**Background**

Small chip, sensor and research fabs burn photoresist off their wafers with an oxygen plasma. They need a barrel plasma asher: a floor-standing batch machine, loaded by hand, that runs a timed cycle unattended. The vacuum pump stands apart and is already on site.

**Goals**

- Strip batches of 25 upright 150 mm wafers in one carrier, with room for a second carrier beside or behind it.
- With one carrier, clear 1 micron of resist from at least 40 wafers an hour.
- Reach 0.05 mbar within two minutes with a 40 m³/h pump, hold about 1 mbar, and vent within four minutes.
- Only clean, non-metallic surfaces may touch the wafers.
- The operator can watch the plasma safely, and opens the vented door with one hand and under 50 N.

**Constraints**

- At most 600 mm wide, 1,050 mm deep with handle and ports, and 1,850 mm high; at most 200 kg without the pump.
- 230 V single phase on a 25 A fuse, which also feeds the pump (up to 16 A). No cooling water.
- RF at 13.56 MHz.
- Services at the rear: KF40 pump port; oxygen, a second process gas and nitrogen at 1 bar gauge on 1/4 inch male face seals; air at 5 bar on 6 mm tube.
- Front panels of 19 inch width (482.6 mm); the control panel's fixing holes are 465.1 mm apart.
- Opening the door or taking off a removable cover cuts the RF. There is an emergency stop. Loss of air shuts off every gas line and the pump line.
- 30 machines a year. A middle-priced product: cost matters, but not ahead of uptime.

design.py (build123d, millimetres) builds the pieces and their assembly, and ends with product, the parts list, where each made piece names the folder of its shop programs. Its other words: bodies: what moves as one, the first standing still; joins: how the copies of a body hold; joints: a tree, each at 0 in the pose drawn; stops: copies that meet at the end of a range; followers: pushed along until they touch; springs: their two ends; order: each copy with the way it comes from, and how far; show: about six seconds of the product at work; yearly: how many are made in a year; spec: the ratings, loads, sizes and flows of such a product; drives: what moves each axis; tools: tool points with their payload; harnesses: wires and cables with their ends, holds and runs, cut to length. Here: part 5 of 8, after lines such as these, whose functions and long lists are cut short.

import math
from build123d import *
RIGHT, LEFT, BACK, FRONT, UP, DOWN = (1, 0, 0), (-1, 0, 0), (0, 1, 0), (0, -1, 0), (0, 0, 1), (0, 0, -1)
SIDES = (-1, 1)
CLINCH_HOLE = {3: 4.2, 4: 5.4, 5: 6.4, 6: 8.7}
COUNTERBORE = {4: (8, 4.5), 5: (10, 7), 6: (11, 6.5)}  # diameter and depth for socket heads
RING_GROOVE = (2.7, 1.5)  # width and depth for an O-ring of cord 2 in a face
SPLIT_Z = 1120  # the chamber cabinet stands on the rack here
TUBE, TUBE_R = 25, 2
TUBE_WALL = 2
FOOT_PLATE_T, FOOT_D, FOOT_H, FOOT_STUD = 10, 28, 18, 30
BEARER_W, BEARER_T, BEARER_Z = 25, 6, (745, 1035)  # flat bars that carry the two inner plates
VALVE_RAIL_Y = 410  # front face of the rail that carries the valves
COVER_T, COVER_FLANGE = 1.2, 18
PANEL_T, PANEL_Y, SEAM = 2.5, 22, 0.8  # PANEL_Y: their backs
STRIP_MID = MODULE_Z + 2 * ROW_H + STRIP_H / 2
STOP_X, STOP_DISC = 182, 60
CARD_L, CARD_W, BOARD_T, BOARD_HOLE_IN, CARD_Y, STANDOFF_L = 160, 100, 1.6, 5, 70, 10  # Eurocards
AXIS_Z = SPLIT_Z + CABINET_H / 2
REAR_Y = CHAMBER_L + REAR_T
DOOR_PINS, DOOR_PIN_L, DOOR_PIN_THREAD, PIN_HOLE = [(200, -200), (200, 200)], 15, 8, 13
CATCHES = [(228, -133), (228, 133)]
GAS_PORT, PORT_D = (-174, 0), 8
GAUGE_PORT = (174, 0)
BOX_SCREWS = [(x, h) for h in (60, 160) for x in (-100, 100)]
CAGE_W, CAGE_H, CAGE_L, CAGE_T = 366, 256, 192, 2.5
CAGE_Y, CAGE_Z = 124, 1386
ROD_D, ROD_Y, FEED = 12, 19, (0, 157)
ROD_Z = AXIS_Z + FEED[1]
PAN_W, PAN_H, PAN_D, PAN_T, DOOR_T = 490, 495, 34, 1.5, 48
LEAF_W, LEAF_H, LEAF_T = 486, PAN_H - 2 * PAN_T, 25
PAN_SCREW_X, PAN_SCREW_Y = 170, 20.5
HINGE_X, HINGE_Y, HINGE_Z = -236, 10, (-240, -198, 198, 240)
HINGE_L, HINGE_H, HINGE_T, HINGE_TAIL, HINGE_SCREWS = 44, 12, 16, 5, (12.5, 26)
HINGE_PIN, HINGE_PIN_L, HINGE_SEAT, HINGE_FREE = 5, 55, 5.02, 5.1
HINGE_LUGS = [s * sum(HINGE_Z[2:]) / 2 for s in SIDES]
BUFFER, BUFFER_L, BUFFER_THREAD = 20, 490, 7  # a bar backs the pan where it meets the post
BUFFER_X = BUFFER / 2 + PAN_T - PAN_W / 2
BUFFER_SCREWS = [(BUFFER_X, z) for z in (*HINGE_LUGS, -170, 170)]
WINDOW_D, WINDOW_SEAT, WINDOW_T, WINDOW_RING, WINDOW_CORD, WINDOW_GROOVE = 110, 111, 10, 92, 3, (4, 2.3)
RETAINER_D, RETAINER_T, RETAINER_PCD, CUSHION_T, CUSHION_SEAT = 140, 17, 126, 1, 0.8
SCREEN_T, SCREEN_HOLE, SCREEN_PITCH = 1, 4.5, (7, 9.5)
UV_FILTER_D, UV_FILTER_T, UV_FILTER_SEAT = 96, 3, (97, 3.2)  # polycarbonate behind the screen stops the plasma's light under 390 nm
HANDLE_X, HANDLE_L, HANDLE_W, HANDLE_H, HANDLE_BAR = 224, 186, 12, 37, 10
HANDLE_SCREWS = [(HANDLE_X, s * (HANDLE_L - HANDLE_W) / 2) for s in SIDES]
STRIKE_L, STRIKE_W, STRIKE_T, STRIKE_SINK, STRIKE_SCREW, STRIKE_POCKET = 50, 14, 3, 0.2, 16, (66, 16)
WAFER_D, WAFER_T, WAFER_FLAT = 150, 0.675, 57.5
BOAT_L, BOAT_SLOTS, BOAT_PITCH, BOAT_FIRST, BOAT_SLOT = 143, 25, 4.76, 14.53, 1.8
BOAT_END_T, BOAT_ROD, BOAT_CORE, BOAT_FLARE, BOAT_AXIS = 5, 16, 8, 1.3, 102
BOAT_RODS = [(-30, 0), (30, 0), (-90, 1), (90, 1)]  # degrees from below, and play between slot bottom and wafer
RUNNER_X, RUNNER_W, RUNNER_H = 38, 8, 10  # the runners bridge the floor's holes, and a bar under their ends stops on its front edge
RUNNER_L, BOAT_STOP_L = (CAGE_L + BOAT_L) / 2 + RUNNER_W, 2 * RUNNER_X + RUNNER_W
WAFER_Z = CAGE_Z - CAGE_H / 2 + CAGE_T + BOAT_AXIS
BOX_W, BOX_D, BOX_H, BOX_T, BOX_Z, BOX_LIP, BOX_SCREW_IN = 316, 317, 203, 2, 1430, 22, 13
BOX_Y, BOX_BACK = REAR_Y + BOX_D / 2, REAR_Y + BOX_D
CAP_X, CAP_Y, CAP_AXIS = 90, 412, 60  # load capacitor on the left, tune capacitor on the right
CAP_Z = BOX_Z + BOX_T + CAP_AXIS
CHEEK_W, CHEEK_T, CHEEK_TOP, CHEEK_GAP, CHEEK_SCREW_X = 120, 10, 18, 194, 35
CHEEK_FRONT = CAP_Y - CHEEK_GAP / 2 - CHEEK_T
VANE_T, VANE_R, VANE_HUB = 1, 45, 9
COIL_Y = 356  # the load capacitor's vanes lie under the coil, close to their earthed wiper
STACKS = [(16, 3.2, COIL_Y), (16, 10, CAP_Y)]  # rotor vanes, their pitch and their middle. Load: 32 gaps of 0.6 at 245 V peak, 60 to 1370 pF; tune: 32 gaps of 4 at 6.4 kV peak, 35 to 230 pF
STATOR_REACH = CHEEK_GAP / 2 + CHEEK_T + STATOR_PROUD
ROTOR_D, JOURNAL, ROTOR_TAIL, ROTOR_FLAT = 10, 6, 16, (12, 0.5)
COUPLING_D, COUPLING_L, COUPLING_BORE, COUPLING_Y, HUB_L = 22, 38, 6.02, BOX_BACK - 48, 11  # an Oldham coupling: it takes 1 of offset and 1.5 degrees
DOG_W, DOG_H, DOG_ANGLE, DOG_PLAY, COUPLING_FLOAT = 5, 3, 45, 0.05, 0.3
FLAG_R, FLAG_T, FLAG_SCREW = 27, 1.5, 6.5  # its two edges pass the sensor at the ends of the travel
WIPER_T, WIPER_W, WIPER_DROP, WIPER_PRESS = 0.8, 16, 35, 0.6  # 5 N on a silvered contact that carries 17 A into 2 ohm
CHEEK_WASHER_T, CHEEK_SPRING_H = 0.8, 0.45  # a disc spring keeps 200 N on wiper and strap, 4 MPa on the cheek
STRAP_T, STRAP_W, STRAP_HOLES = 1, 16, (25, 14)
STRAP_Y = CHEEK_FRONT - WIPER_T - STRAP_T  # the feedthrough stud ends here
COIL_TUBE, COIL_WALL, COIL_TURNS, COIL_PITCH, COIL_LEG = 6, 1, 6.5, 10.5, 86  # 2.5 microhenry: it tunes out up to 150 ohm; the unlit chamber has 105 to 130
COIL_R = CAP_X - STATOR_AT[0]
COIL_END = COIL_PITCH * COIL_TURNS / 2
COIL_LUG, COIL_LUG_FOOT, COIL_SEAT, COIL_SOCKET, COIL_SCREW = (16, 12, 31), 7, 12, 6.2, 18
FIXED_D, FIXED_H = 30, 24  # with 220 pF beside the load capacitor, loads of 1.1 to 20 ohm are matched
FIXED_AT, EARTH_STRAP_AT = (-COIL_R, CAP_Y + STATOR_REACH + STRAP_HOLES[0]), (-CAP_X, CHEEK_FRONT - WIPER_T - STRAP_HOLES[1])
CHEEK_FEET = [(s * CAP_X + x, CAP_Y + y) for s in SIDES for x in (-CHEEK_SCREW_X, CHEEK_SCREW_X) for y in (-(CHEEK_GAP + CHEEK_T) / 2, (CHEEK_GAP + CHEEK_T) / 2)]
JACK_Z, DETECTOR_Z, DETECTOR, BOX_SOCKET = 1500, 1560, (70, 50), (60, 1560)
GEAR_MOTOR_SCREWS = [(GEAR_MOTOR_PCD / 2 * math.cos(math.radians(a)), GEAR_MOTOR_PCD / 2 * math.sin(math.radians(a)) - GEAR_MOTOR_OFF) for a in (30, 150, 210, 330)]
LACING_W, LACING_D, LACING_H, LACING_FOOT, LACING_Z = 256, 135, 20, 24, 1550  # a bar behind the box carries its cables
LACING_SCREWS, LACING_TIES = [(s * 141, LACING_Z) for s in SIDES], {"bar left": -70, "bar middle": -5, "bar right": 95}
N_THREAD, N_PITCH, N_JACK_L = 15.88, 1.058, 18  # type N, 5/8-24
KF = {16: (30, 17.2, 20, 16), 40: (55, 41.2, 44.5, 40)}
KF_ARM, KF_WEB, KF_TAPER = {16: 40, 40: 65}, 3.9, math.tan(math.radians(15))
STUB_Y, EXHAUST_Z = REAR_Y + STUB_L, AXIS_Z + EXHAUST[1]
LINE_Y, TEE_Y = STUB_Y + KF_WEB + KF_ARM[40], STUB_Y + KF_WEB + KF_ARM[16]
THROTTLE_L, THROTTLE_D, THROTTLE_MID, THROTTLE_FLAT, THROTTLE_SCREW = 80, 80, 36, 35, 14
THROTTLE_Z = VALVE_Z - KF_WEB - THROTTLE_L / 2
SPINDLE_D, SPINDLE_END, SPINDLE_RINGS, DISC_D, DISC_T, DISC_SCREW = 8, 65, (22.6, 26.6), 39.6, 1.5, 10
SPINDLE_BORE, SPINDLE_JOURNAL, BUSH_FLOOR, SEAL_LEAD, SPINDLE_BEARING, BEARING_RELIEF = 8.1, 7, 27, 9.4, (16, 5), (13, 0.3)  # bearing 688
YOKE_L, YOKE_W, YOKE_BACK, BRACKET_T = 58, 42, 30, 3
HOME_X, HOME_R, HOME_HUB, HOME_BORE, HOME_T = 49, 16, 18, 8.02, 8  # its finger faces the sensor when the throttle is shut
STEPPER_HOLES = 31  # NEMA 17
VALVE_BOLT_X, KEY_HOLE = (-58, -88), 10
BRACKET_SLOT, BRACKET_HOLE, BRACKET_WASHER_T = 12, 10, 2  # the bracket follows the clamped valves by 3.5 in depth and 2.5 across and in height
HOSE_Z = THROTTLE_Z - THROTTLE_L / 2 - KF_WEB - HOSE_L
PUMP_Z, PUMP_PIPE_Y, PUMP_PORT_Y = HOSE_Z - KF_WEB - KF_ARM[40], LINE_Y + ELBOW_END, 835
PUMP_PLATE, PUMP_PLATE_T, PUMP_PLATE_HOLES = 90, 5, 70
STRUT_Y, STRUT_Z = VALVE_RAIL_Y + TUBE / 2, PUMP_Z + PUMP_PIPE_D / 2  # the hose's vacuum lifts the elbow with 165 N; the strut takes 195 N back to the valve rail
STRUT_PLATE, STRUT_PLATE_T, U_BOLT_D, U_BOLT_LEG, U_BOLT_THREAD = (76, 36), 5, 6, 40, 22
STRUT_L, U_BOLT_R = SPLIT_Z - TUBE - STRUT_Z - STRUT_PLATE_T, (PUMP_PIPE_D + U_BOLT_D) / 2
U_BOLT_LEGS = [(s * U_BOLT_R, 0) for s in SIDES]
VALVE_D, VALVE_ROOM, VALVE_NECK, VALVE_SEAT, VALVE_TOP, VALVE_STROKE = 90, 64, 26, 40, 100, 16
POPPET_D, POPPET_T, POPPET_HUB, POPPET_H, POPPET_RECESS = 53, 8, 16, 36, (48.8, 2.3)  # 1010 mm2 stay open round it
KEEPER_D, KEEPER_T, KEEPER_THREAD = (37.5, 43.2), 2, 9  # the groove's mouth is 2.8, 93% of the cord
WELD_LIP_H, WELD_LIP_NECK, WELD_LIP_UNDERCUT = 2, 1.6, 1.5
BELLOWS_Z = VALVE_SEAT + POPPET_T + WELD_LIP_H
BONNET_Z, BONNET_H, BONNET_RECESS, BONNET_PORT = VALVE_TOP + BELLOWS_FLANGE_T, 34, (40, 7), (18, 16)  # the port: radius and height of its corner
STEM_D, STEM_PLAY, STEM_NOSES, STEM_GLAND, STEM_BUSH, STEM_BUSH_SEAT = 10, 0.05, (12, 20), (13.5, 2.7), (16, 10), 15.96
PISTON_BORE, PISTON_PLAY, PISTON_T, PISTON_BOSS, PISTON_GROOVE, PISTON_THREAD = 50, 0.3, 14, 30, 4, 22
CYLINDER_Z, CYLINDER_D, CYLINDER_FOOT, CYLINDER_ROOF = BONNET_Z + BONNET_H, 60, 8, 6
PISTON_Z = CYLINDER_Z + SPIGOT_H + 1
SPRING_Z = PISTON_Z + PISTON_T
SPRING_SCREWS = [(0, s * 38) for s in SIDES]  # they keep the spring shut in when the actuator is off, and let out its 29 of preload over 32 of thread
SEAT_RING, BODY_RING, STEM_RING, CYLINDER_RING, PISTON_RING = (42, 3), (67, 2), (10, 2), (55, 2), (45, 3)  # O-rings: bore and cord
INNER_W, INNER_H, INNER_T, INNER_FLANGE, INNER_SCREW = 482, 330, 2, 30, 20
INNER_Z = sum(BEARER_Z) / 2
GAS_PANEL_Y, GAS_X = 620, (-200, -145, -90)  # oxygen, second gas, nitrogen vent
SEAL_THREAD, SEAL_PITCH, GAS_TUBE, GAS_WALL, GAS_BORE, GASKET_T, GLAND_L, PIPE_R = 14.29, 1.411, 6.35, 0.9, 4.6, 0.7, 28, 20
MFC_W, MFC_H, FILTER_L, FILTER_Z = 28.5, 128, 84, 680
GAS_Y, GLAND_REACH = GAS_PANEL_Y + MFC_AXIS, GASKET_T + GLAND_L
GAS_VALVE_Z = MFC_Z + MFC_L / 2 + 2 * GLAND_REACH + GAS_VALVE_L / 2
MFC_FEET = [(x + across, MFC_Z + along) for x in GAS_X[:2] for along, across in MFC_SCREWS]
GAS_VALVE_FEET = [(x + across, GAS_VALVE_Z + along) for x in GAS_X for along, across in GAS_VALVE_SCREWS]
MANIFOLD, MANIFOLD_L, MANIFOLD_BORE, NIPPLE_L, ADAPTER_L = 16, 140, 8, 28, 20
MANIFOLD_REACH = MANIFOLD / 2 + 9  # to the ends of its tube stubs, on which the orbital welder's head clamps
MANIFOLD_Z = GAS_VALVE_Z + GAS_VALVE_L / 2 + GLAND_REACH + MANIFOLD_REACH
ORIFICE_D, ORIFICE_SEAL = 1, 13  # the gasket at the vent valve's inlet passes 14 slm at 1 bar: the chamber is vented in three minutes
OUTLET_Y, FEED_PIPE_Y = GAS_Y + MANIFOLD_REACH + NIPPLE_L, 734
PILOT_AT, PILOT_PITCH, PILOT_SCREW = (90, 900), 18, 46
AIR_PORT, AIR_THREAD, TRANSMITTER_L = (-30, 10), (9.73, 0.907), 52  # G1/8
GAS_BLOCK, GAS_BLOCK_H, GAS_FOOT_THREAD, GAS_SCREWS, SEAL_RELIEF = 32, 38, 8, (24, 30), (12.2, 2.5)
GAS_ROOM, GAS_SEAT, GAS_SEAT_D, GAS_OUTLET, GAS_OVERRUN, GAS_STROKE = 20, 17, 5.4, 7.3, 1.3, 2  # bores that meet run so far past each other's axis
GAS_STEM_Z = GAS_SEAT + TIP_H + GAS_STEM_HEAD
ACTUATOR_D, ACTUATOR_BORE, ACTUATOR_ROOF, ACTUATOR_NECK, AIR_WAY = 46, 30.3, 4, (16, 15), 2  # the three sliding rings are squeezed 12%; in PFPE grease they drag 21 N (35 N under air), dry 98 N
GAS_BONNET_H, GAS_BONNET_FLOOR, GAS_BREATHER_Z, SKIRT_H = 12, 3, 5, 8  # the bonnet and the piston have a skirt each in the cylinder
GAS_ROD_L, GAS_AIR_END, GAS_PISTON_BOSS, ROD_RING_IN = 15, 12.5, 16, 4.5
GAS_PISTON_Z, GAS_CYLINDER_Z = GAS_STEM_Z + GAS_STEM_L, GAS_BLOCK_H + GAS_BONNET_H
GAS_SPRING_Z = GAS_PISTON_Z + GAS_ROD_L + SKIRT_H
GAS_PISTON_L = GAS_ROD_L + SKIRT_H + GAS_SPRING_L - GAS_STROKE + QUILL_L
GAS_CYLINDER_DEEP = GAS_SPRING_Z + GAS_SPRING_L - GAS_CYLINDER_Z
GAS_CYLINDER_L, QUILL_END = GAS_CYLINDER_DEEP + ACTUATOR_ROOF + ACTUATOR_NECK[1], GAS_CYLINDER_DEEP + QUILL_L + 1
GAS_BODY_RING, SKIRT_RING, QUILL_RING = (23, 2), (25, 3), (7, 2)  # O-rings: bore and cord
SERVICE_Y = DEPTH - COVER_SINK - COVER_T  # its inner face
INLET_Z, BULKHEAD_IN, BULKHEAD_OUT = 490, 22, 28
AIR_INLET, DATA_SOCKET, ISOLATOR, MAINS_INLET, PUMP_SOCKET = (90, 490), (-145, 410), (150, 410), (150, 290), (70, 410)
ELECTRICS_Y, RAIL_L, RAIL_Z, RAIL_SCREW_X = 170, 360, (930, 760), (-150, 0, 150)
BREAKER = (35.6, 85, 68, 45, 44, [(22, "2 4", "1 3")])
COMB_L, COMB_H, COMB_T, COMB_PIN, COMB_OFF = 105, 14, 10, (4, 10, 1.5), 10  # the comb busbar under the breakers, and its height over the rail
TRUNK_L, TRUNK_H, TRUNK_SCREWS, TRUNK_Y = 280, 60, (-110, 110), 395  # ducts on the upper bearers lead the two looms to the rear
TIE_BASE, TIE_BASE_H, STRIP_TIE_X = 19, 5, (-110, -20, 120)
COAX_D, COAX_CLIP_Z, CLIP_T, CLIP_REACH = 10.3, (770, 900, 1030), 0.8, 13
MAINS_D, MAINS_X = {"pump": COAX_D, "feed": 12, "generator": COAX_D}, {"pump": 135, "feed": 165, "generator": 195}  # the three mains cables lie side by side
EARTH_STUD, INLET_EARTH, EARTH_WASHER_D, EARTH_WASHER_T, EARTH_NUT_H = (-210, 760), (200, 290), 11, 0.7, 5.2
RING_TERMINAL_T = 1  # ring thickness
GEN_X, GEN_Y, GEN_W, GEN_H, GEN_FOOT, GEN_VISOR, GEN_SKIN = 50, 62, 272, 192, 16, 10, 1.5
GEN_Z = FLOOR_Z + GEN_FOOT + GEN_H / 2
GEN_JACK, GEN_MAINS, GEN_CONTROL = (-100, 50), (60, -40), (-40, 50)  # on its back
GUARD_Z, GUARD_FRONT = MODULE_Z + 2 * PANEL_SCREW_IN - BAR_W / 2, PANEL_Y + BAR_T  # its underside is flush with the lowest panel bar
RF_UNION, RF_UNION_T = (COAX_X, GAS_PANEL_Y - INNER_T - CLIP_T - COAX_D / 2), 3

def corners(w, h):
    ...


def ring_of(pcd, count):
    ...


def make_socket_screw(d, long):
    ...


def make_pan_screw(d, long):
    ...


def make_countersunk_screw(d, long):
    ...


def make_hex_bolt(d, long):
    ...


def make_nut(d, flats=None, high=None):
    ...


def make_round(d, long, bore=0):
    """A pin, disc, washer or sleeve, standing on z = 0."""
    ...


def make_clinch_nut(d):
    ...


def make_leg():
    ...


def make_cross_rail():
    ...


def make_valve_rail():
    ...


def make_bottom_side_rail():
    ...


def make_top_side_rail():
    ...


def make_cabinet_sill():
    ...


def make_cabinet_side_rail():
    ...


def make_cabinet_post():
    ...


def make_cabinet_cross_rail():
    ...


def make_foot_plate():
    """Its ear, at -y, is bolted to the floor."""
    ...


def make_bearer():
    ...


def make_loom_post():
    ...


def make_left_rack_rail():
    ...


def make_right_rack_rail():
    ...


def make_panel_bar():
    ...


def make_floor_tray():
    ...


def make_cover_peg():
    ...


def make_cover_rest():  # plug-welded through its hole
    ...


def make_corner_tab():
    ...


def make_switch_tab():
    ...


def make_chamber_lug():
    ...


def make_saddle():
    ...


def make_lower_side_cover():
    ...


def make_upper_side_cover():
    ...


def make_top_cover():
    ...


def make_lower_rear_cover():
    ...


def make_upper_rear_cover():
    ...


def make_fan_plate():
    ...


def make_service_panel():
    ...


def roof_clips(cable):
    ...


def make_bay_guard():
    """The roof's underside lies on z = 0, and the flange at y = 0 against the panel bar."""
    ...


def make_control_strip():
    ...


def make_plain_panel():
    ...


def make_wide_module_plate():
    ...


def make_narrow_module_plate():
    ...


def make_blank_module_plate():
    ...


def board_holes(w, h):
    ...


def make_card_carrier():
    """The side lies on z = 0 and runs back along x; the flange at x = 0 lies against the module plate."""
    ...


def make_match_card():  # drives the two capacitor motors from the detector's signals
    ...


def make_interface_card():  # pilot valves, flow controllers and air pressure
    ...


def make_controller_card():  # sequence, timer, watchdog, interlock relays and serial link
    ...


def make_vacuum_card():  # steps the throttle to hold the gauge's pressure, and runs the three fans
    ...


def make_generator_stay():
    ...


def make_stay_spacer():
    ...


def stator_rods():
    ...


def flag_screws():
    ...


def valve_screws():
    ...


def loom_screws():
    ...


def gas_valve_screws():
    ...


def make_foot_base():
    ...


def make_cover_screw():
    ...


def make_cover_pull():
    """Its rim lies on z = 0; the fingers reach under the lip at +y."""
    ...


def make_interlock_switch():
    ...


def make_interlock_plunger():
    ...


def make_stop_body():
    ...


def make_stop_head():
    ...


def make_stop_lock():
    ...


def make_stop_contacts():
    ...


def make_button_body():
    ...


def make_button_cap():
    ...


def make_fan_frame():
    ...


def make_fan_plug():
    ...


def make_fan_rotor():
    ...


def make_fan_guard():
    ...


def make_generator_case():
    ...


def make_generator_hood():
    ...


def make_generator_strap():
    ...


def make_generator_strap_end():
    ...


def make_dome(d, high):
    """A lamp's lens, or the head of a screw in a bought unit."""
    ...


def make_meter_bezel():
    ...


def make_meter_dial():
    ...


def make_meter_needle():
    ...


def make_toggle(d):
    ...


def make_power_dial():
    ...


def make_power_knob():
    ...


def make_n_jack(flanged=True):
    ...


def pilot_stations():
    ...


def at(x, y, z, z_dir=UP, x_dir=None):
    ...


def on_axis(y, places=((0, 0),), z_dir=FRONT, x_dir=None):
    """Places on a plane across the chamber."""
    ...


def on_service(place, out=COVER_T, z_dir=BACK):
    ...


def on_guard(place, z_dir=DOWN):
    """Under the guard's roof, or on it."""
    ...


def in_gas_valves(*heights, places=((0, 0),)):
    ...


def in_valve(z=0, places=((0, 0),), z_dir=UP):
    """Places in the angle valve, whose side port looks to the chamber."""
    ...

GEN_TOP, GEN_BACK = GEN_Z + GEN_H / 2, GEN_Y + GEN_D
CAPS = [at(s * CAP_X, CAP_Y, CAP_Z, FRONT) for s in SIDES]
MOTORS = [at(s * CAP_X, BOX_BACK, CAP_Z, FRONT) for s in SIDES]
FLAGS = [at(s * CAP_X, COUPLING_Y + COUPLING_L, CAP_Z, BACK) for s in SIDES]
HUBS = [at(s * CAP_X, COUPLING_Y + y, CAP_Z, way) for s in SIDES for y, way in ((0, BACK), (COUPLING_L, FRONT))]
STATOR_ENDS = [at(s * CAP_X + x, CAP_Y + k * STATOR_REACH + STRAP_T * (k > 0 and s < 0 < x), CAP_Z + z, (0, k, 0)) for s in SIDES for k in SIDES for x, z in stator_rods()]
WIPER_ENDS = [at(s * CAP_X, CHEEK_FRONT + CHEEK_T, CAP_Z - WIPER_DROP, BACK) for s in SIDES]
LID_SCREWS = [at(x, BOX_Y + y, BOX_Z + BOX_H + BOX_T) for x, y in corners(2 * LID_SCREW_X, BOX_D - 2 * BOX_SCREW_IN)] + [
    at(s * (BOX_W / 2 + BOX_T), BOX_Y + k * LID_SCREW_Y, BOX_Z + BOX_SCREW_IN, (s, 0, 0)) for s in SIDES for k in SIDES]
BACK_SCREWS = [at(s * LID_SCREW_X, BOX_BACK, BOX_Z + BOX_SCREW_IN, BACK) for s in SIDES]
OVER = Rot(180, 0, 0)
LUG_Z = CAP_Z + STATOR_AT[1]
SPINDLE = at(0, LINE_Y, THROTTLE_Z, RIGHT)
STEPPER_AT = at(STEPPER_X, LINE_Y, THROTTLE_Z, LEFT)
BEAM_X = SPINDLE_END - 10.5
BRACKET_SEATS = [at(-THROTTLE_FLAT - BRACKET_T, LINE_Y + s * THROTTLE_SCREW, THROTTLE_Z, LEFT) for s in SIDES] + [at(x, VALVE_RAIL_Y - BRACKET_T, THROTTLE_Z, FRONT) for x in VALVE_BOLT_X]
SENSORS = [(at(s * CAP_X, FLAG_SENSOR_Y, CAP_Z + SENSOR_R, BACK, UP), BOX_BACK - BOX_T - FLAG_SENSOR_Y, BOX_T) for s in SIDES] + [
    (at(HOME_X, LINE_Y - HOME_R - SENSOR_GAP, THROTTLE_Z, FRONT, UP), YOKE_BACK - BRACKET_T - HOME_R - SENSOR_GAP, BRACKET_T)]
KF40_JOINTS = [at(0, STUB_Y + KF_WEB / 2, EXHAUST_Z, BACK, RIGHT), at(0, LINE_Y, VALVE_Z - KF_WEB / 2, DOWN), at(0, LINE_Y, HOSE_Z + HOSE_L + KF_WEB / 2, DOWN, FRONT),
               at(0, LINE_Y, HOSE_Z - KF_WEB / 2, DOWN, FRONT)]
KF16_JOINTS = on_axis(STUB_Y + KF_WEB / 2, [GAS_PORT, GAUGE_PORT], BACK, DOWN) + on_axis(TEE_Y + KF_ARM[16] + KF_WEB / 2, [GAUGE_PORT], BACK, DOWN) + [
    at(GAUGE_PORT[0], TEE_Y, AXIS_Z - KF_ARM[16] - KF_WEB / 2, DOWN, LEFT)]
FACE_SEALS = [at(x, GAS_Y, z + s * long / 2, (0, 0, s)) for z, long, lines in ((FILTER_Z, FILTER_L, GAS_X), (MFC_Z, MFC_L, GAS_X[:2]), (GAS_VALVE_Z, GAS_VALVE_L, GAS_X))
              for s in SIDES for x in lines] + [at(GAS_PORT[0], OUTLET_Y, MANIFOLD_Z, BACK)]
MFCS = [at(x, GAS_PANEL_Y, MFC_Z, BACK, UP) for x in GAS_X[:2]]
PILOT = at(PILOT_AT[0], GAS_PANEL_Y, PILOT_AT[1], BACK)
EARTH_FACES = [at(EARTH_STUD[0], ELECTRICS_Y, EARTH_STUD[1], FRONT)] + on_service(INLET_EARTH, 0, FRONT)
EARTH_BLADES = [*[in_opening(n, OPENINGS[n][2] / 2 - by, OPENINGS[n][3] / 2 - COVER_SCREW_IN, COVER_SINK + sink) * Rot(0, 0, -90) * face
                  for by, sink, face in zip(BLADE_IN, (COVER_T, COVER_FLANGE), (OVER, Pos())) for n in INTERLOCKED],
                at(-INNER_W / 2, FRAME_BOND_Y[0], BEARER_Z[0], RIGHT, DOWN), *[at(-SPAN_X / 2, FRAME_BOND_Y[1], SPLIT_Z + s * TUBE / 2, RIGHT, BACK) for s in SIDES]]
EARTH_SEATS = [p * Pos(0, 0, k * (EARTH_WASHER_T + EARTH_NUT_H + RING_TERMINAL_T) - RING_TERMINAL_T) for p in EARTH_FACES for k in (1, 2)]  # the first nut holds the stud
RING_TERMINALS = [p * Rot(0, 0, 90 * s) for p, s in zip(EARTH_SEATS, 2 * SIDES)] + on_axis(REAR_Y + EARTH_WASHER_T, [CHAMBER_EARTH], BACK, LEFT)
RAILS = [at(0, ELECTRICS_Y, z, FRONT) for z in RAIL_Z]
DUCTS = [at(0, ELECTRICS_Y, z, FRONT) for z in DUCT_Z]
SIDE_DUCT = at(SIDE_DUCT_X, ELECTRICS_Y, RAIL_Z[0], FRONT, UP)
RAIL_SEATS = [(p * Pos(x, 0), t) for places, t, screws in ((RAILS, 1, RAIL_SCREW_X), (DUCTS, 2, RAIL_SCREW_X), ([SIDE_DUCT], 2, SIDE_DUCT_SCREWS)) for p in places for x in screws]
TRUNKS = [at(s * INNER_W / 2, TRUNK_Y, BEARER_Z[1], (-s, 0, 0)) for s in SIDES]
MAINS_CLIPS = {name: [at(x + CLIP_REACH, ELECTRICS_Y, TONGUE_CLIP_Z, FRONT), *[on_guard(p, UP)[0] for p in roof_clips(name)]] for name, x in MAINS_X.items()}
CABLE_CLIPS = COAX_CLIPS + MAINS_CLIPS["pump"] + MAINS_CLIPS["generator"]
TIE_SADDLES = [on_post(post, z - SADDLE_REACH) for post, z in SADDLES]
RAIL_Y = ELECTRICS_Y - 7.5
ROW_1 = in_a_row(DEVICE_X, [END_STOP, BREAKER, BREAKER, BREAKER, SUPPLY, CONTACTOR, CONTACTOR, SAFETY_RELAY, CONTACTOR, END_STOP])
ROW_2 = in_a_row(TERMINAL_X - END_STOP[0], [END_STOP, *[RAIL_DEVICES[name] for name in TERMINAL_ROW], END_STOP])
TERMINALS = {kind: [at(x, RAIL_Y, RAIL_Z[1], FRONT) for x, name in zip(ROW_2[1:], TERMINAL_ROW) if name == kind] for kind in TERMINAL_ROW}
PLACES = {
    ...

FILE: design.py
    "Boat end": [at(0, CAGE_Y + s * BOAT_L / 2, WAFER_Z, (0, -s, 0)) for s in SIDES],
    "Boat rod": [at(0, CAGE_Y - BOAT_L / 2 + BOAT_END_T, WAFER_Z) * Rot(0, 90 - angle, 0) * at((WAFER_D + BOAT_CORE) / 2 + play, 0, 0, BACK) for angle, play in BOAT_RODS],
    "Boat runner": [at(s * RUNNER_X, CAGE_Y + BOAT_L / 2, WAFER_Z - BOAT_AXIS + RUNNER_H / 2, FRONT) for s in SIDES],
    "Boat stop": [at(-BOAT_STOP_L / 2, CAGE_Y - (CAGE_L + RUNNER_W) / 2, WAFER_Z - BOAT_AXIS - RUNNER_H / 2, RIGHT)],
    "Wafer": [at(0, CAGE_Y - BOAT_L / 2 + BOAT_FIRST + k * BOAT_PITCH, WAFER_Z, FRONT) for k in range(BOAT_SLOTS)],
    # Door
    "Door plate": on_axis(0),
    "Door pan": on_axis(-DOOR_T),
    "Pan screw": [at(k * PAN_SCREW_X, -PAN_SCREW_Y, AXIS_Z + s * PAN_H / 2, (0, 0, s)) for s in SIDES for k in SIDES],
    "Hinge block": on_axis(0, [(HINGE_X, z) for z in HINGE_Z]),
    "Hinge screw": on_axis(COUNTERBORE[4][1] - HINGE_T, [(HINGE_X + x, z) for z in HINGE_Z for x in HINGE_SCREWS]),
    "Hinge washer": [at(HINGE_X, -HINGE_Y, AXIS_Z + z + s * HINGE_H / 2, (0, 0, s)) for z, s in zip(HINGE_Z, (1, -1, 1, -1))],
    "Hinge set screw": [at(HINGE_X - HINGE_PIN / 2 - 4, -HINGE_Y, AXIS_Z + z, LEFT) for z in HINGE_LUGS],
    "Door stop bar": on_axis(-LEAF_T, [(BUFFER_X, 0)], FRONT, UP),
    "Stop bar screw": on_axis(-LEAF_T - BUFFER, BUFFER_SCREWS),
    "Hinge pin": [at(HINGE_X, -HINGE_Y, AXIS_Z + s * (HINGE_Z[2] - HINGE_H / 2), (0, 0, s)) for s in SIDES],
    "Window": on_axis(WINDOW_T - LEAF_T),
    "Window seal": on_axis(WINDOW_T - LEAF_T + WINDOW_GROOVE[1] - WINDOW_CORD / 2),
    "Window cushion": on_axis(-LEAF_T),
    "Window retainer": on_axis(-LEAF_T),
    "UV filter": on_axis(UV_FILTER_SEAT[1] - LEAF_T - RETAINER_T),
    "Window screen": on_axis(-LEAF_T - RETAINER_T),
    "Retainer screw": on_axis(-LEAF_T - RETAINER_T - SCREEN_T, ring_of(RETAINER_PCD, 6)),
    "Handle": on_axis(-DOOR_T, [(HANDLE_X, 0)], FRONT, UP),
    "Handle spacer": on_axis(-LEAF_T, HANDLE_SCREWS),
    "Handle screw": on_axis(-COUNTERBORE[5][1], HANDLE_SCREWS, BACK),
    "Strike": on_axis(-STRIKE_T - STRIKE_SINK, CATCHES, BACK),
    "Strike screw": on_axis(-STRIKE_SINK, [(x, z + s * STRIKE_SCREW) for x, z in CATCHES for s in SIDES], BACK),
    "Door pin": on_axis(0, DOOR_PINS, BACK),
    # Matching network
    "Match chassis": [at(0, BOX_Y, BOX_Z)],
    "Match back": [at(0, BOX_BACK, BOX_Z, FRONT)],
    "Match back screw": BACK_SCREWS,
    "Match lid": [at(0, BOX_Y, BOX_Z + BOX_H + BOX_T)],
    "Match screw": on_axis(REAR_Y + BOX_T, BOX_SCREWS, BACK),
    "Lid screw": LID_SCREWS,
    "Match clinch nut": [p * Pos(0, 0, -2 * BOX_T) * OVER for p in LID_SCREWS + BACK_SCREWS] + [at(*EARTH_STRAP_AT, BOX_Z, DOWN)],
    "Capacitor cheek": [at(s * CAP_X, CAP_Y + k * CHEEK_GAP / 2, CAP_Z, (0, k, 0)) for s in SIDES for k in SIDES],
    "Cheek screw": [at(x, y, BOX_Z, DOWN) for x, y in CHEEK_FEET],
    "Rotor bush": [at(s * CAP_X, CAP_Y + k * CHEEK_GAP / 2, CAP_Z, (0, -k, 0)) for s in SIDES for k in SIDES],
    "Stator rod": [c * Pos(x, y) for c in CAPS for x, y in stator_rods()],
    "Stator vane": [c * Pos(0, 0, CAP_Y - y + (k - count / 2) * pitch - VANE_T / 2) for c, (count, pitch, y) in zip(CAPS, STACKS) for k in range(count + 1)],
    "Stator washer": STATOR_ENDS,
    "Cheek disc spring": [p * Pos(0, 0, CHEEK_WASHER_T) for p in WIPER_ENDS],
    "Stator screw": [p * Pos(0, 0, CHEEK_WASHER_T) for p in STATOR_ENDS],
    "Rotor shaft": CAPS,
    "Rotor vane": [c * Pos(0, 0, CAP_Y - y + (k - (count - 1) / 2) * pitch) for c, (count, pitch, y) in zip(CAPS, STACKS) for k in range(count)],
    "Wiper": [at(s * CAP_X, CHEEK_FRONT, CAP_Z, FRONT) for s in SIDES],
    "Wiper screw": [at(s * CAP_X, STRAP_Y, CAP_Z - WIPER_DROP, FRONT) for s in SIDES],
    "Wiper washer": WIPER_ENDS,
    "Wiper nut": [p * Pos(0, 0, CHEEK_WASHER_T + CHEEK_SPRING_H) for p in WIPER_ENDS],
    "Insulating coupling": [p * Pos(0, 0, HUB_L + COUPLING_FLOAT) for p in HUBS[::2]],
    "Coupling hub": HUBS,
    "Coupling set screw": [p * at(0, JOURNAL / 2 - ROTOR_FLAT[1] + 8, HUB_L / 2, BACK) for p in HUBS],
    "Travel flag": FLAGS,
    "Flag screw": [p * Pos(x, y, FLAG_T) for p in FLAGS for x, y in flag_screws()],
    "Travel sensor": [place for place, _, _ in SENSORS],
    "Sensor nut": [p for place, wall, t in SENSORS for p in (place * Pos(0, 0, wall) * OVER, place * Pos(0, 0, wall + t))],
    "Match motor": MOTORS,
    "Match motor shaft": MOTORS,
    "Match motor screw": [m * Pos(x, y, BOX_T) for m in MOTORS for x, y in GEAR_MOTOR_SCREWS],
    "Coil": [at(0, COIL_Y, LUG_Z + COIL_SEAT + 0.2 + COIL_LEG, BACK, RIGHT)],
    "Coil lug": [at(s * COIL_R, COIL_Y - s * COIL_END, LUG_Z, UP, (-s, 0, 0)) for s in SIDES],
    "Coil set screw": [at(s * (COIL_R - COIL_TUBE / 2 - 6), COIL_Y - s * COIL_END, LUG_Z + COIL_SCREW, (-s, 0, 0)) for s in SIDES],
    "Fixed capacitor": [at(*FIXED_AT, BOX_Z + BOX_T)],
    "Angle strap": [at(-CAP_X, STRAP_Y + STRAP_T, BOX_Z + BOX_T, FRONT, UP), at(FIXED_AT[0], CAP_Y + STATOR_REACH, BOX_Z + BOX_T + FIXED_H, UP, BACK)],
    "Strap screw": [at(*EARTH_STRAP_AT, BOX_Z + BOX_T + STRAP_T), at(*FIXED_AT, BOX_Z + BOX_T + FIXED_H + STRAP_T), at(*FIXED_AT, BOX_Z, DOWN)],
    "Output strap": [at(0, STRAP_Y, ROD_Z, BACK, (CAP_X, 0, CAP_Z - WIPER_DROP - ROD_Z))],
    "Output screw": on_axis(STRAP_Y + STRAP_T, [FEED], BACK),
    "Match jack": [at(0, BOX_BACK - BOX_T, JACK_Z, BACK)],
    "Match jack nut": [at(0, BOX_BACK, JACK_Z, BACK)],
    "Coaxial plug": [at(0, BOX_BACK - BOX_T + N_JACK_L, JACK_Z, BACK), at(GEN_X + GEN_JACK[0], GEN_BACK + N_JACK_L, GEN_Z + GEN_JACK[1], BACK),
                     at(*RF_UNION, GUARD_Z + N_JACK_L), at(*RF_UNION, GUARD_Z - RF_UNION_T - N_JACK_L, DOWN)],
    "Detector board": [at(0, BOX_BACK - STANDOFF_L, DETECTOR_Z, FRONT)],
    "Detector standoff": [at(x, BOX_BACK, DETECTOR_Z + z, FRONT) for x, z in board_holes(*DETECTOR)],
    "Detector screw": [at(x, BOX_BACK - STANDOFF_L - BOARD_T, DETECTOR_Z + z, FRONT) for x, z in board_holes(*DETECTOR)],
    "Match socket": [at(BOX_SOCKET[0], BOX_BACK, BOX_SOCKET[1], BACK)],
    "Match socket nut": [at(BOX_SOCKET[0], BOX_BACK - BOX_T, BOX_SOCKET[1], FRONT)],
    "Lacing bar": [at(0, BOX_BACK + LACING_D, LACING_Z, BACK)],
    "Lacing bar screw": [at(x, BOX_BACK + BOX_T, z, BACK) for x, z in LACING_SCREWS],
    "Lacing bar nut": [at(x, BOX_BACK - BOX_T, z, FRONT) for x, z in LACING_SCREWS],
    # Vacuum line
    "Valve body": in_valve(),
    "Valve stub": in_valve(KF_ARM[40], [(KF_ARM[40], 0)], LEFT),
    "Valve body seal": in_valve(VALVE_TOP - RING_GROOVE[1] + BODY_RING[1] / 2),
    "Poppet": in_valve(VALVE_SEAT),
    "Poppet seal": in_valve(VALVE_SEAT + POPPET_RECESS[1] - SEAT_RING[1] / 2),
    "Ring keeper": in_valve(VALVE_SEAT + POPPET_RECESS[1], z_dir=DOWN),
    "Keeper screw": in_valve(VALVE_SEAT + POPPET_RECESS[1] - KEEPER_T, z_dir=DOWN),
    "Stem bellows": in_valve(BELLOWS_Z),
    "Bellows flange": in_valve(VALVE_TOP),
    "Valve stem": in_valve(VALVE_SEAT + POPPET_H),
    "Bonnet": in_valve(BONNET_Z),
    "Stem bush": in_valve(BONNET_Z + BONNET_RECESS[1]),
    "Stem seal": in_valve(BONNET_Z + BONNET_RECESS[1] + STEM_BUSH[1] + STEM_GLAND[1] / 2),
    "Air fitting": in_valve(BONNET_Z + BONNET_PORT[1], [(-VALVE_D / 2, 0)], LEFT) + in_gas_valves(GAS_CYLINDER_Z + GAS_CYLINDER_L),
    "Valve piston": in_valve(PISTON_Z),
    "Piston seal": in_valve(PISTON_Z + PISTON_T / 2),
    "Valve spring": in_valve(SPRING_Z),
    "Cylinder seal": in_valve(CYLINDER_Z - RING_GROOVE[1] + CYLINDER_RING[1] / 2),
    "Valve cylinder": in_valve(CYLINDER_Z),
    "Cylinder screw": in_valve(CYLINDER_Z + CYLINDER_FOOT, valve_screws()),
    "Bonnet screw": in_valve(CYLINDER_Z + CYLINDER_FOOT, SPRING_SCREWS),
    "Throttle body": [at(0, LINE_Y, THROTTLE_Z)],
    "Throttle spindle": [SPINDLE],
    "Throttle disc": [at(0, LINE_Y, THROTTLE_Z - DISC_T / 2)],
    "Disc screw": [at(s * DISC_SCREW, LINE_Y, THROTTLE_Z + DISC_T / 2) for s in SIDES],
    "Throttle bush": [SPINDLE * Pos(0, 0, 0.5 - BUSH_FLOOR)],
    "Spindle seal": [SPINDLE * Pos(0, 0, z) for z in SPINDLE_RINGS],
    "Spindle bearing outer": [SPINDLE * Pos(0, 0, THROTTLE_FLAT - SPINDLE_BEARING[1])],
    "Spindle bearing inner": [SPINDLE * Pos(0, 0, THROTTLE_FLAT - SPINDLE_BEARING[1])],
    "Motor yoke": [at(THROTTLE_FLAT, LINE_Y - YOKE_BACK, THROTTLE_Z, BACK, RIGHT)],
    "Yoke screw": [SPINDLE * Pos(s * THROTTLE_SCREW, 0, THROTTLE_FLAT + BRACKET_T) for s in SIDES],
    "Home collar": [SPINDLE * Pos(0, 0, HOME_X)],
    "Collar set screw": [at(HOME_X, LINE_Y, THROTTLE_Z + SPINDLE_D / 2 + 6)],
    "Beam coupling": [SPINDLE * Pos(0, 0, BEAM_X)],
    "Beam set screw": [at(BEAM_X + x, LINE_Y, THROTTLE_Z + r + 6) for x, r in ((4, SPINDLE_D / 2), (21, 2))],
    "Throttle motor": [STEPPER_AT],
    "Throttle motor shaft": [STEPPER_AT],
    "Throttle motor screw": [STEPPER_AT * Pos(x, y, BRACKET_T) for x, y in corners(STEPPER_HOLES, STEPPER_HOLES)],
    "Valve bracket": [at(-THROTTLE_FLAT, VALVE_RAIL_Y, THROTTLE_Z, LEFT)],

    "Valve bracket washer": BRACKET_SEATS,
    "Valve bracket screw": [p * Pos(0, 0, BRACKET_WASHER_T) for p in BRACKET_SEATS[:2]],
    "Valve bracket bolt": [at(x, VALVE_RAIL_Y + TUBE_WALL, THROTTLE_Z, BACK) for x in VALVE_BOLT_X],
    "Valve bracket nut": [p * Pos(0, 0, BRACKET_WASHER_T) for p in BRACKET_SEATS[2:]],
    "Bellows hose": [at(0, LINE_Y, HOSE_Z)],
    "Vacuum elbow": [at(0, LINE_Y, PUMP_Z, RIGHT)],
    "Pump pipe": [at(0, PUMP_PIPE_Y, PUMP_Z, BACK)],
    "Pump flange": [at(0, PUMP_PORT_Y, PUMP_Z, FRONT)],
    "Pump plate": on_service((0, PUMP_Z), 0, FRONT),
    "Pump plate screw": [at(x, SERVICE_Y + COVER_T, PUMP_Z + z, BACK) for x, z in corners(PUMP_PLATE_HOLES, PUMP_PLATE_HOLES)],
    "Pipe strut": [at(0, STRUT_Y, SPLIT_Z - TUBE - STRUT_L / 2)],
    "Strut plate": [at(0, STRUT_Y, STRUT_Z)],
    "Pipe U-bolt": [at(0, STRUT_Y, PUMP_Z)],
    "U-bolt nut": [at(x, STRUT_Y, STRUT_Z + STRUT_PLATE_T) for x, _ in U_BOLT_LEGS],
    "KF40 ring": KF40_JOINTS,
    "KF40 seal": KF40_JOINTS,
    "KF40 clamp": [half for p in KF40_JOINTS for half in (p, p * OVER)],
    "KF40 clamp bolt": [p * at(KF[40][0] / 2 + 15.5, 0, 0, FRONT) for p in KF40_JOINTS],
    "KF16 ring": KF16_JOINTS,
    "KF16 seal": KF16_JOINTS,
    "KF16 clamp": [half for p in KF16_JOINTS for half in (p, p * OVER)],
    "KF16 clamp bolt": [p * at(KF[16][0] / 2 + 15.5, 0, 0, FRONT) for p in KF16_JOINTS],
    "Gauge tee": on_axis(TEE_Y, [GAUGE_PORT], BACK, DOWN),
    "Capacitance gauge": on_axis(TEE_Y + KF_ARM[16] + KF_WEB, [GAUGE_PORT], BACK),
    "Vacuum switch": [at(GAUGE_PORT[0], TEE_Y, AXIS_Z - KF_ARM[16] - KF_WEB, DOWN)],
    # Gas and air
    "Gas panel": [at(0, GAS_PANEL_Y, INNER_Z, BACK)],
    "Inner plate screw": [at(s * (INNER_W / 2 - INNER_T), y, z, (-s, 0, 0)) for y in (ELECTRICS_Y + INNER_SCREW, GAS_PANEL_Y - INNER_SCREW) for s in SIDES for z in BEARER_Z],
    "Flow controller block": MFCS,
    "Flow controller case": MFCS,
    "Flow controller screw": [at(x, GAS_PANEL_Y - INNER_T, z, FRONT) for x, z in MFC_FEET],
    "Gas valve body": [at(x, GAS_Y, GAS_VALVE_Z) for x in GAS_X],
    "Gas body seal": in_gas_valves(GAS_BLOCK_H - RING_GROOVE[1] + GAS_BODY_RING[1] / 2),
    "Gas valve tip": in_gas_valves(GAS_SEAT),
    "Gas valve stem": in_gas_valves(GAS_STEM_Z),
    "Gas bellows": in_gas_valves(GAS_STEM_Z + WELD_LIP_H),
    "Gas bonnet": in_gas_valves(GAS_BLOCK_H),
    "Gas bonnet seal": in_gas_valves(GAS_CYLINDER_Z + SKIRT_H / 2),
    "Gas piston": in_gas_valves(GAS_PISTON_Z),
    "Gas rod seal": in_gas_valves(GAS_PISTON_Z + ROD_RING_IN),
    "Gas piston seal": in_gas_valves(GAS_SPRING_Z - SKIRT_H / 2),
    "Quill seal": in_gas_valves(GAS_PISTON_Z + GAS_PISTON_L - ROD_RING_IN),
    "Gas valve spring": in_gas_valves(GAS_SPRING_Z),
    "Gas valve cylinder": in_gas_valves(GAS_CYLINDER_Z),
    "Actuator screw": in_gas_valves(GAS_CYLINDER_Z + GAS_CYLINDER_DEEP + ACTUATOR_ROOF, places=gas_valve_screws()),
    "Gas valve screw": [at(x, GAS_PANEL_Y - INNER_T, z, FRONT) for x, z in GAS_VALVE_FEET],
    "Gas filter": [at(x, GAS_Y, FILTER_Z) for x in GAS_X],
    "Seal gasket": FACE_SEALS[:ORIFICE_SEAL - 1] + FACE_SEALS[ORIFICE_SEAL:],
    "Orifice gasket": [FACE_SEALS[ORIFICE_SEAL - 1]],
    "Seal gland": [p * Pos(0, 0, GASKET_T) for p in FACE_SEALS],
    "Seal nut": [p * Pos(0, 0, GASKET_T) for p in FACE_SEALS],
    "Inlet pipe": [at(x, GAS_Y, INLET_Z, RIGHT) for x in GAS_X],
    "Vent pipe": [at(GAS_X[2], GAS_Y, FILTER_Z + FILTER_L / 2 + GLAND_REACH)],
    "Feed pipe": [at(GAS_PORT[0], FEED_PIPE_Y, MANIFOLD_Z, RIGHT)],
    "Gas flange": on_axis(STUB_Y + KF_WEB, [GAS_PORT], BACK),
    "Gas manifold": [at(GAS_X[1], GAS_Y, MANIFOLD_Z)],
    "Manifold plug": [at(GAS_X[1] + s * MANIFOLD_L / 2, GAS_Y, MANIFOLD_Z, (s, 0, 0)) for s in SIDES],
    "Outlet nipple": [at(GAS_PORT[0], GAS_Y + MANIFOLD_REACH, MANIFOLD_Z, BACK)],
    "Gas bulkhead": [at(x, SERVICE_Y, INLET_Z, BACK) for x in GAS_X],
    "Bulkhead nut": [at(x, SERVICE_Y + COVER_T, INLET_Z, BACK) for x in GAS_X],
    "Pilot base": [PILOT],
    "Pilot solenoid": [PILOT * Pos(*p) for p in pilot_stations()],
    "Pilot screw": [PILOT * Pos(s * PILOT_SCREW, 0, 20) for s in SIDES],
    "Pilot nut": [PILOT * Pos(s * PILOT_SCREW, 0, -INNER_T) * OVER for s in SIDES],
    "Air transmitter": [PILOT * at(AIR_PORT[0], -20, AIR_PORT[1], FRONT)],
    "Air inlet": on_service(AIR_INLET),
    "Air inlet nut": on_service(AIR_INLET, 0, FRONT),
    # Electrics
    "Electrics plate": [at(0, ELECTRICS_Y, INNER_Z, FRONT)],
    "DIN rail": RAILS,
    "Wire duct": DUCTS,
    "Duct lid": DUCTS,
    "Side duct": [SIDE_DUCT],
    "Side duct lid": [SIDE_DUCT],
    "Rail screw": [p * Pos(0, 0, t) for p, t in RAIL_SEATS],
    "Rail nut": [p * Pos(0, 0, -INNER_T) * OVER for p in [seat for seat, _ in RAIL_SEATS] + [clips[0] for clips in MAINS_CLIPS.values()]],
    "Loom duct": TRUNKS,
    "Loom duct lid": TRUNKS,
    "Cable clip": CABLE_CLIPS,
    "Feed cable clip": MAINS_CLIPS["feed"],
    "Clip screw": [p * Pos(0, 0, 2 * CLIP_T) for p in CABLE_CLIPS + MAINS_CLIPS["feed"]],
    "Clip nut": [on_guard(p)[0] for name in MAINS_X for p in roof_clips(name)],
    "Tie mount": [at(x, PANEL_Y, STRIP_MID, BACK, RIGHT) for x in STRIP_TIE_X],
    "Tie saddle": TIE_SADDLES,
    "Tie saddle screw": [p * Pos(0, 0, 2) for p in TIE_SADDLES],
    "Loom screw": [p * Pos(x, 0, 2) for p in TRUNKS for x in TRUNK_SCREWS],
    "Loom nut": [at(x, GAS_PANEL_Y, z, BACK) for x, z in loom_screws()],
    "Circuit breaker": [at(x, RAIL_Y, RAIL_Z[0], FRONT) for x in ROW_1[1:3]],
    "Circuit breaker lever": [at(x, RAIL_Y - BREAKER[2], RAIL_Z[0], FRONT) for x in ROW_1[1:3]],
    "Control breaker": [at(ROW_1[3], RAIL_Y, RAIL_Z[0], FRONT)],
    "Control breaker lever": [at(ROW_1[3], RAIL_Y - BREAKER[2], RAIL_Z[0], FRONT)],
    "Comb busbar": [at(ROW_1[2], RAIL_Y - COMB_OFF, RAIL_Z[0] - BREAKER[1] / 2, FRONT)],
    "Power supply": [at(ROW_1[4], RAIL_Y, RAIL_Z[0], FRONT)],
    "Contactor": [at(x, RAIL_Y, RAIL_Z[0], FRONT) for x in ROW_1[5:7] + ROW_1[8:9]],
    "Safety relay": [at(ROW_1[7], RAIL_Y, RAIL_Z[0], FRONT)],
    "Terminal": TERMINALS["Terminal"],
    "Earth terminal": TERMINALS["Earth terminal"],
    "Feed terminal": TERMINALS["Feed terminal"],
    "Feed earth terminal": TERMINALS["Feed earth terminal"],
    "Distribution block": TERMINALS["Distribution block"],
    "End clamp": [at(row[k], RAIL_Y, z, FRONT) for row, z in zip((ROW_1, ROW_2), RAIL_Z) for k in (0, -1)],
    "Earth stud": [p * Pos(0, 0, -t) * OVER for p, t in zip(EARTH_FACES, (INNER_T, COVER_T))],
    "Earth washer": EARTH_FACES + [p * Pos(0, 0, RING_TERMINAL_T) for p in EARTH_SEATS] + [RING_TERMINALS[-1] * Pos(0, 0, z) for z in (-EARTH_WASHER_T, RING_TERMINAL_T)],
    "Earth nut": [p * Pos(0, 0, EARTH_WASHER_T) for p in EARTH_FACES] + [p * Pos(0, 0, RING_TERMINAL_T + EARTH_WASHER_T) for p in EARTH_SEATS],
    "Earth blade": EARTH_BLADES,
    "Ring terminal": RING_TERMINALS,
    "Ring terminal sleeve": RING_TERMINALS,
    "Earth screw": [RING_TERMINALS[-1] * Pos(0, 0, RING_TERMINAL_T + EARTH_WASHER_T)],
    "Isolator plate": on_service(ISOLATOR),
    "Isolator knob": on_service(ISOLATOR),
    "Isolator body": on_service(ISOLATOR),
    "Mains inlet": on_service(MAINS_INLET),
    "Mains inlet nut": on_service(MAINS_INLET, 0, FRONT),
    "Pump socket": on_service(PUMP_SOCKET),
    "Pump socket nut": on_service(PUMP_SOCKET, 0, FRONT),
    "Data socket": on_service(DATA_SOCKET),
    "Data socket nut": on_service(DATA_SOCKET, 0, FRONT),
}


def placed(name, piece):
    return [place * piece for place in PLACES[name]]


if __name__ == "__main__":
    assembly = Compound(children=[
        *placed("Leg", make_leg()),  # Leg
        *placed("Cross rail", make_cross_rail()),  # Cross rail
        *placed("Valve rail", make_valve_rail()),  # Valve rail
        *placed("Bottom side rail", make_bottom_side_rail()),  # Bottom side rail
        *placed("Top side rail", make_top_side_rail()),  # Top side rail
        *placed("Cabinet sill", make_cabinet_sill()),  # Cabinet sill
        *placed("Cabinet side rail", make_cabinet_side_rail()),  # Cabinet side rail
        *placed("Cabinet post", make_cabinet_post()),  # Cabinet post
        *placed("Cabinet cross rail", make_cabinet_cross_rail()),  # Cabinet cross rail
        *placed("Foot plate", make_foot_plate()),  # Foot plate
        *placed("Bearer", make_bearer()),  # Bearer
        *placed("Loom post", make_loom_post()),  # Loom post
        *placed("Left rack rail", make_left_rack_rail()),  # Left rack rail
        *placed("Right rack rail", make_right_rack_rail()),  # Right rack rail
        *placed("Panel bar", make_panel_bar()),  # Panel bar
        *placed("Floor tray", make_floor_tray()),  # Floor tray
        *placed("Cover peg", make_cover_peg()),  # Cover peg
        *placed("Cover rest", make_cover_rest()),  # Cover rest
        *placed("Corner tab", make_corner_tab()),  # Corner tab
        *placed("Switch tab", make_switch_tab()),  # Switch tab
        *placed("Chamber lug", make_chamber_lug()),  # Chamber lug
        *placed("Saddle", make_saddle()),  # Saddle
        *placed("Fan plate", make_fan_plate()),  # Fan plate
        *placed("Foot base", make_foot_base()),  # Foot base
        *placed("Foot stud", make_round(10, FOOT_STUD)),  # Foot stud
        *placed("Foot nut", make_nut(10, 16, 5)),  # Foot nut
        *placed("Frame bolt", make_socket_screw(6, 12)),  # Frame bolt
        *placed("Frame nut", make_nut(6)),  # Frame nut
        *placed("Lower side cover", make_lower_side_cover()),  # Lower side cover
        *placed("Upper side cover", make_upper_side_cover()),  # Upper side cover
        *placed("Top cover", make_top_cover()),  # Top cover
        *placed("Cover pull", make_cover_pull()),  # Cover pull
        *placed("Lower rear cover", make_lower_rear_cover()),  # Lower rear cover
        *placed("Upper rear cover", make_upper_rear_cover()),  # Upper rear cover
        *placed("Service panel", make_service_panel()),  # Service panel
        *placed("Cover screw", make_cover_screw()),  # Cover screw
        *placed("Cover switch", make_interlock_switch()),  # Cover switch
        *placed("Cover switch plunger", make_interlock_plunger()),  # Cover switch plunger
        *placed("Cover switch nut", make_nut(12, 17, 3)),  # Cover switch nut
        *placed("Fan frame", make_fan_frame()),  # Fan frame
        *placed("Fan rotor", make_fan_rotor()),  # Fan rotor
        *placed("Fan plug", make_fan_plug()),  # Fan plug
        *placed("Fan guard", make_fan_guard()),  # Fan guard
        *placed("Fan screw", make_pan_screw(4, 35)),  # Fan screw
        *placed("Fan nut", make_nut(4, 7, 5)),  # Fan nut
        *placed("Control strip", make_control_strip()),  # Control strip
        *placed("Plain panel", make_plain_panel()),  # Plain panel
        *placed("Wide module plate", make_wide_module_plate()),  # Wide module plate
        *placed("Narrow module plate", make_narrow_module_plate()),  # Narrow module plate
        *placed("Blank module plate", make_blank_module_plate()),  # Blank module plate
        *placed("Strip nut", make_clinch_nut(5)),  # Strip nut
        *placed("Strip screw", make_pan_screw(5, 8)),  # Strip screw
        *placed("Panel screw", make_pan_screw(4, 8)),  # Panel screw
        *placed("Card carrier", make_card_carrier()),  # Card carrier
        *placed("Carrier nut", make_clinch_nut(3)),  # Carrier nut
        *placed("Carrier screw", make_countersunk_screw(3, 8)),  # Carrier screw
        *placed("Card standoff", make_round(CLINCH_HOLE[3], STANDOFF_L, 3)),  # Card standoff
        *placed("Card screw", make_pan_screw(3, 6)),  # Card screw
        *placed("Match card", make_match_card()),  # Match card
        *placed("Interface card", make_interface_card()),  # Interface card
        *placed("Controller card", make_controller_card()),  # Controller card
        *placed("Vacuum card", make_vacuum_card()),  # Vacuum card
        *placed("Stop disc", make_round(STOP_DISC, 0.5, 22.3)),  # Stop disc
        *placed("Emergency stop body", make_stop_body()),  # Emergency stop body
        *placed("Emergency stop head", make_stop_head()),  # Emergency stop head
        *placed("Emergency stop lock", make_stop_lock()),  # Emergency stop lock
        *placed("Emergency stop nut", make_round(29, 6, 22)),  # Emergency stop nut
        *placed("Emergency stop contacts", make_stop_contacts()),  # Emergency stop contacts
        *placed("Pump button body", make_button_body()),  # Pump button body
        *placed("Pump on cap", make_button_cap()),  # Pump on cap
        *placed("Pump off cap", make_button_cap()),  # Pump off cap
        *placed("Pump button nut", make_round(20, 4, 16)),  # Pump button nut
        *placed("Generator case", make_generator_case()),  # Generator case
        *placed("Generator hood", make_generator_hood()),  # Generator hood
        *placed("Generator foot", make_round(22, GEN_FOOT)),  # Generator foot
        *placed("Generator strap", make_generator_strap()),  # Generator strap
        *placed("Generator strap end", make_generator_strap_end()),  # Generator strap end
        *placed("Generator screw head", make_dome(7, 2)),  # Generator screw head
        *placed("Generator meter", make_meter_bezel()),  # Generator meter
        *placed("Generator meter dial", make_meter_dial()),  # Generator meter dial
        *placed("Generator meter needle", make_meter_needle()),  # Generator meter needle
        *placed("Generator lens", make_dome(8, 3)),  # Generator lens
        *placed("Generator toggle", make_toggle(12)),  # Generator toggle
        *placed("Generator meter toggle", make_toggle(6)),  # Generator meter toggle
        *placed("Generator dial", make_power_dial()),  # Generator dial
        *placed("Generator dial lock", make_dome(5, 10)),  # Generator dial lock
        *placed("Generator knob", make_power_knob()),  # Generator knob
        *placed("Generator jack", make_n_jack(flanged=False)),  # Generator jack
        *placed("Generator stay", make_generator_stay()),  # Generator stay
        *placed("Stay spacer", make_stay_spacer()),  # Stay spacer
        *placed("Stay screw", make_socket_screw(5, 55)),  # Stay screw
        *placed("Stay bolt", make_hex_bolt(6, 12)),  # Stay bolt
        *placed("Tray nut", make_clinch_nut(6)),  # Tray nut
        *placed("Bay guard", make_bay_guard()),  # Bay guard
        *placed("Guard screw", make_socket_screw(4, 6)),  # Guard screw
        *placed("Guard foot screw", make_socket_screw(4, 8)),  # Guard foot screw
        *placed("Guard nut", make_clinch_nut(4)),  # Guard nut
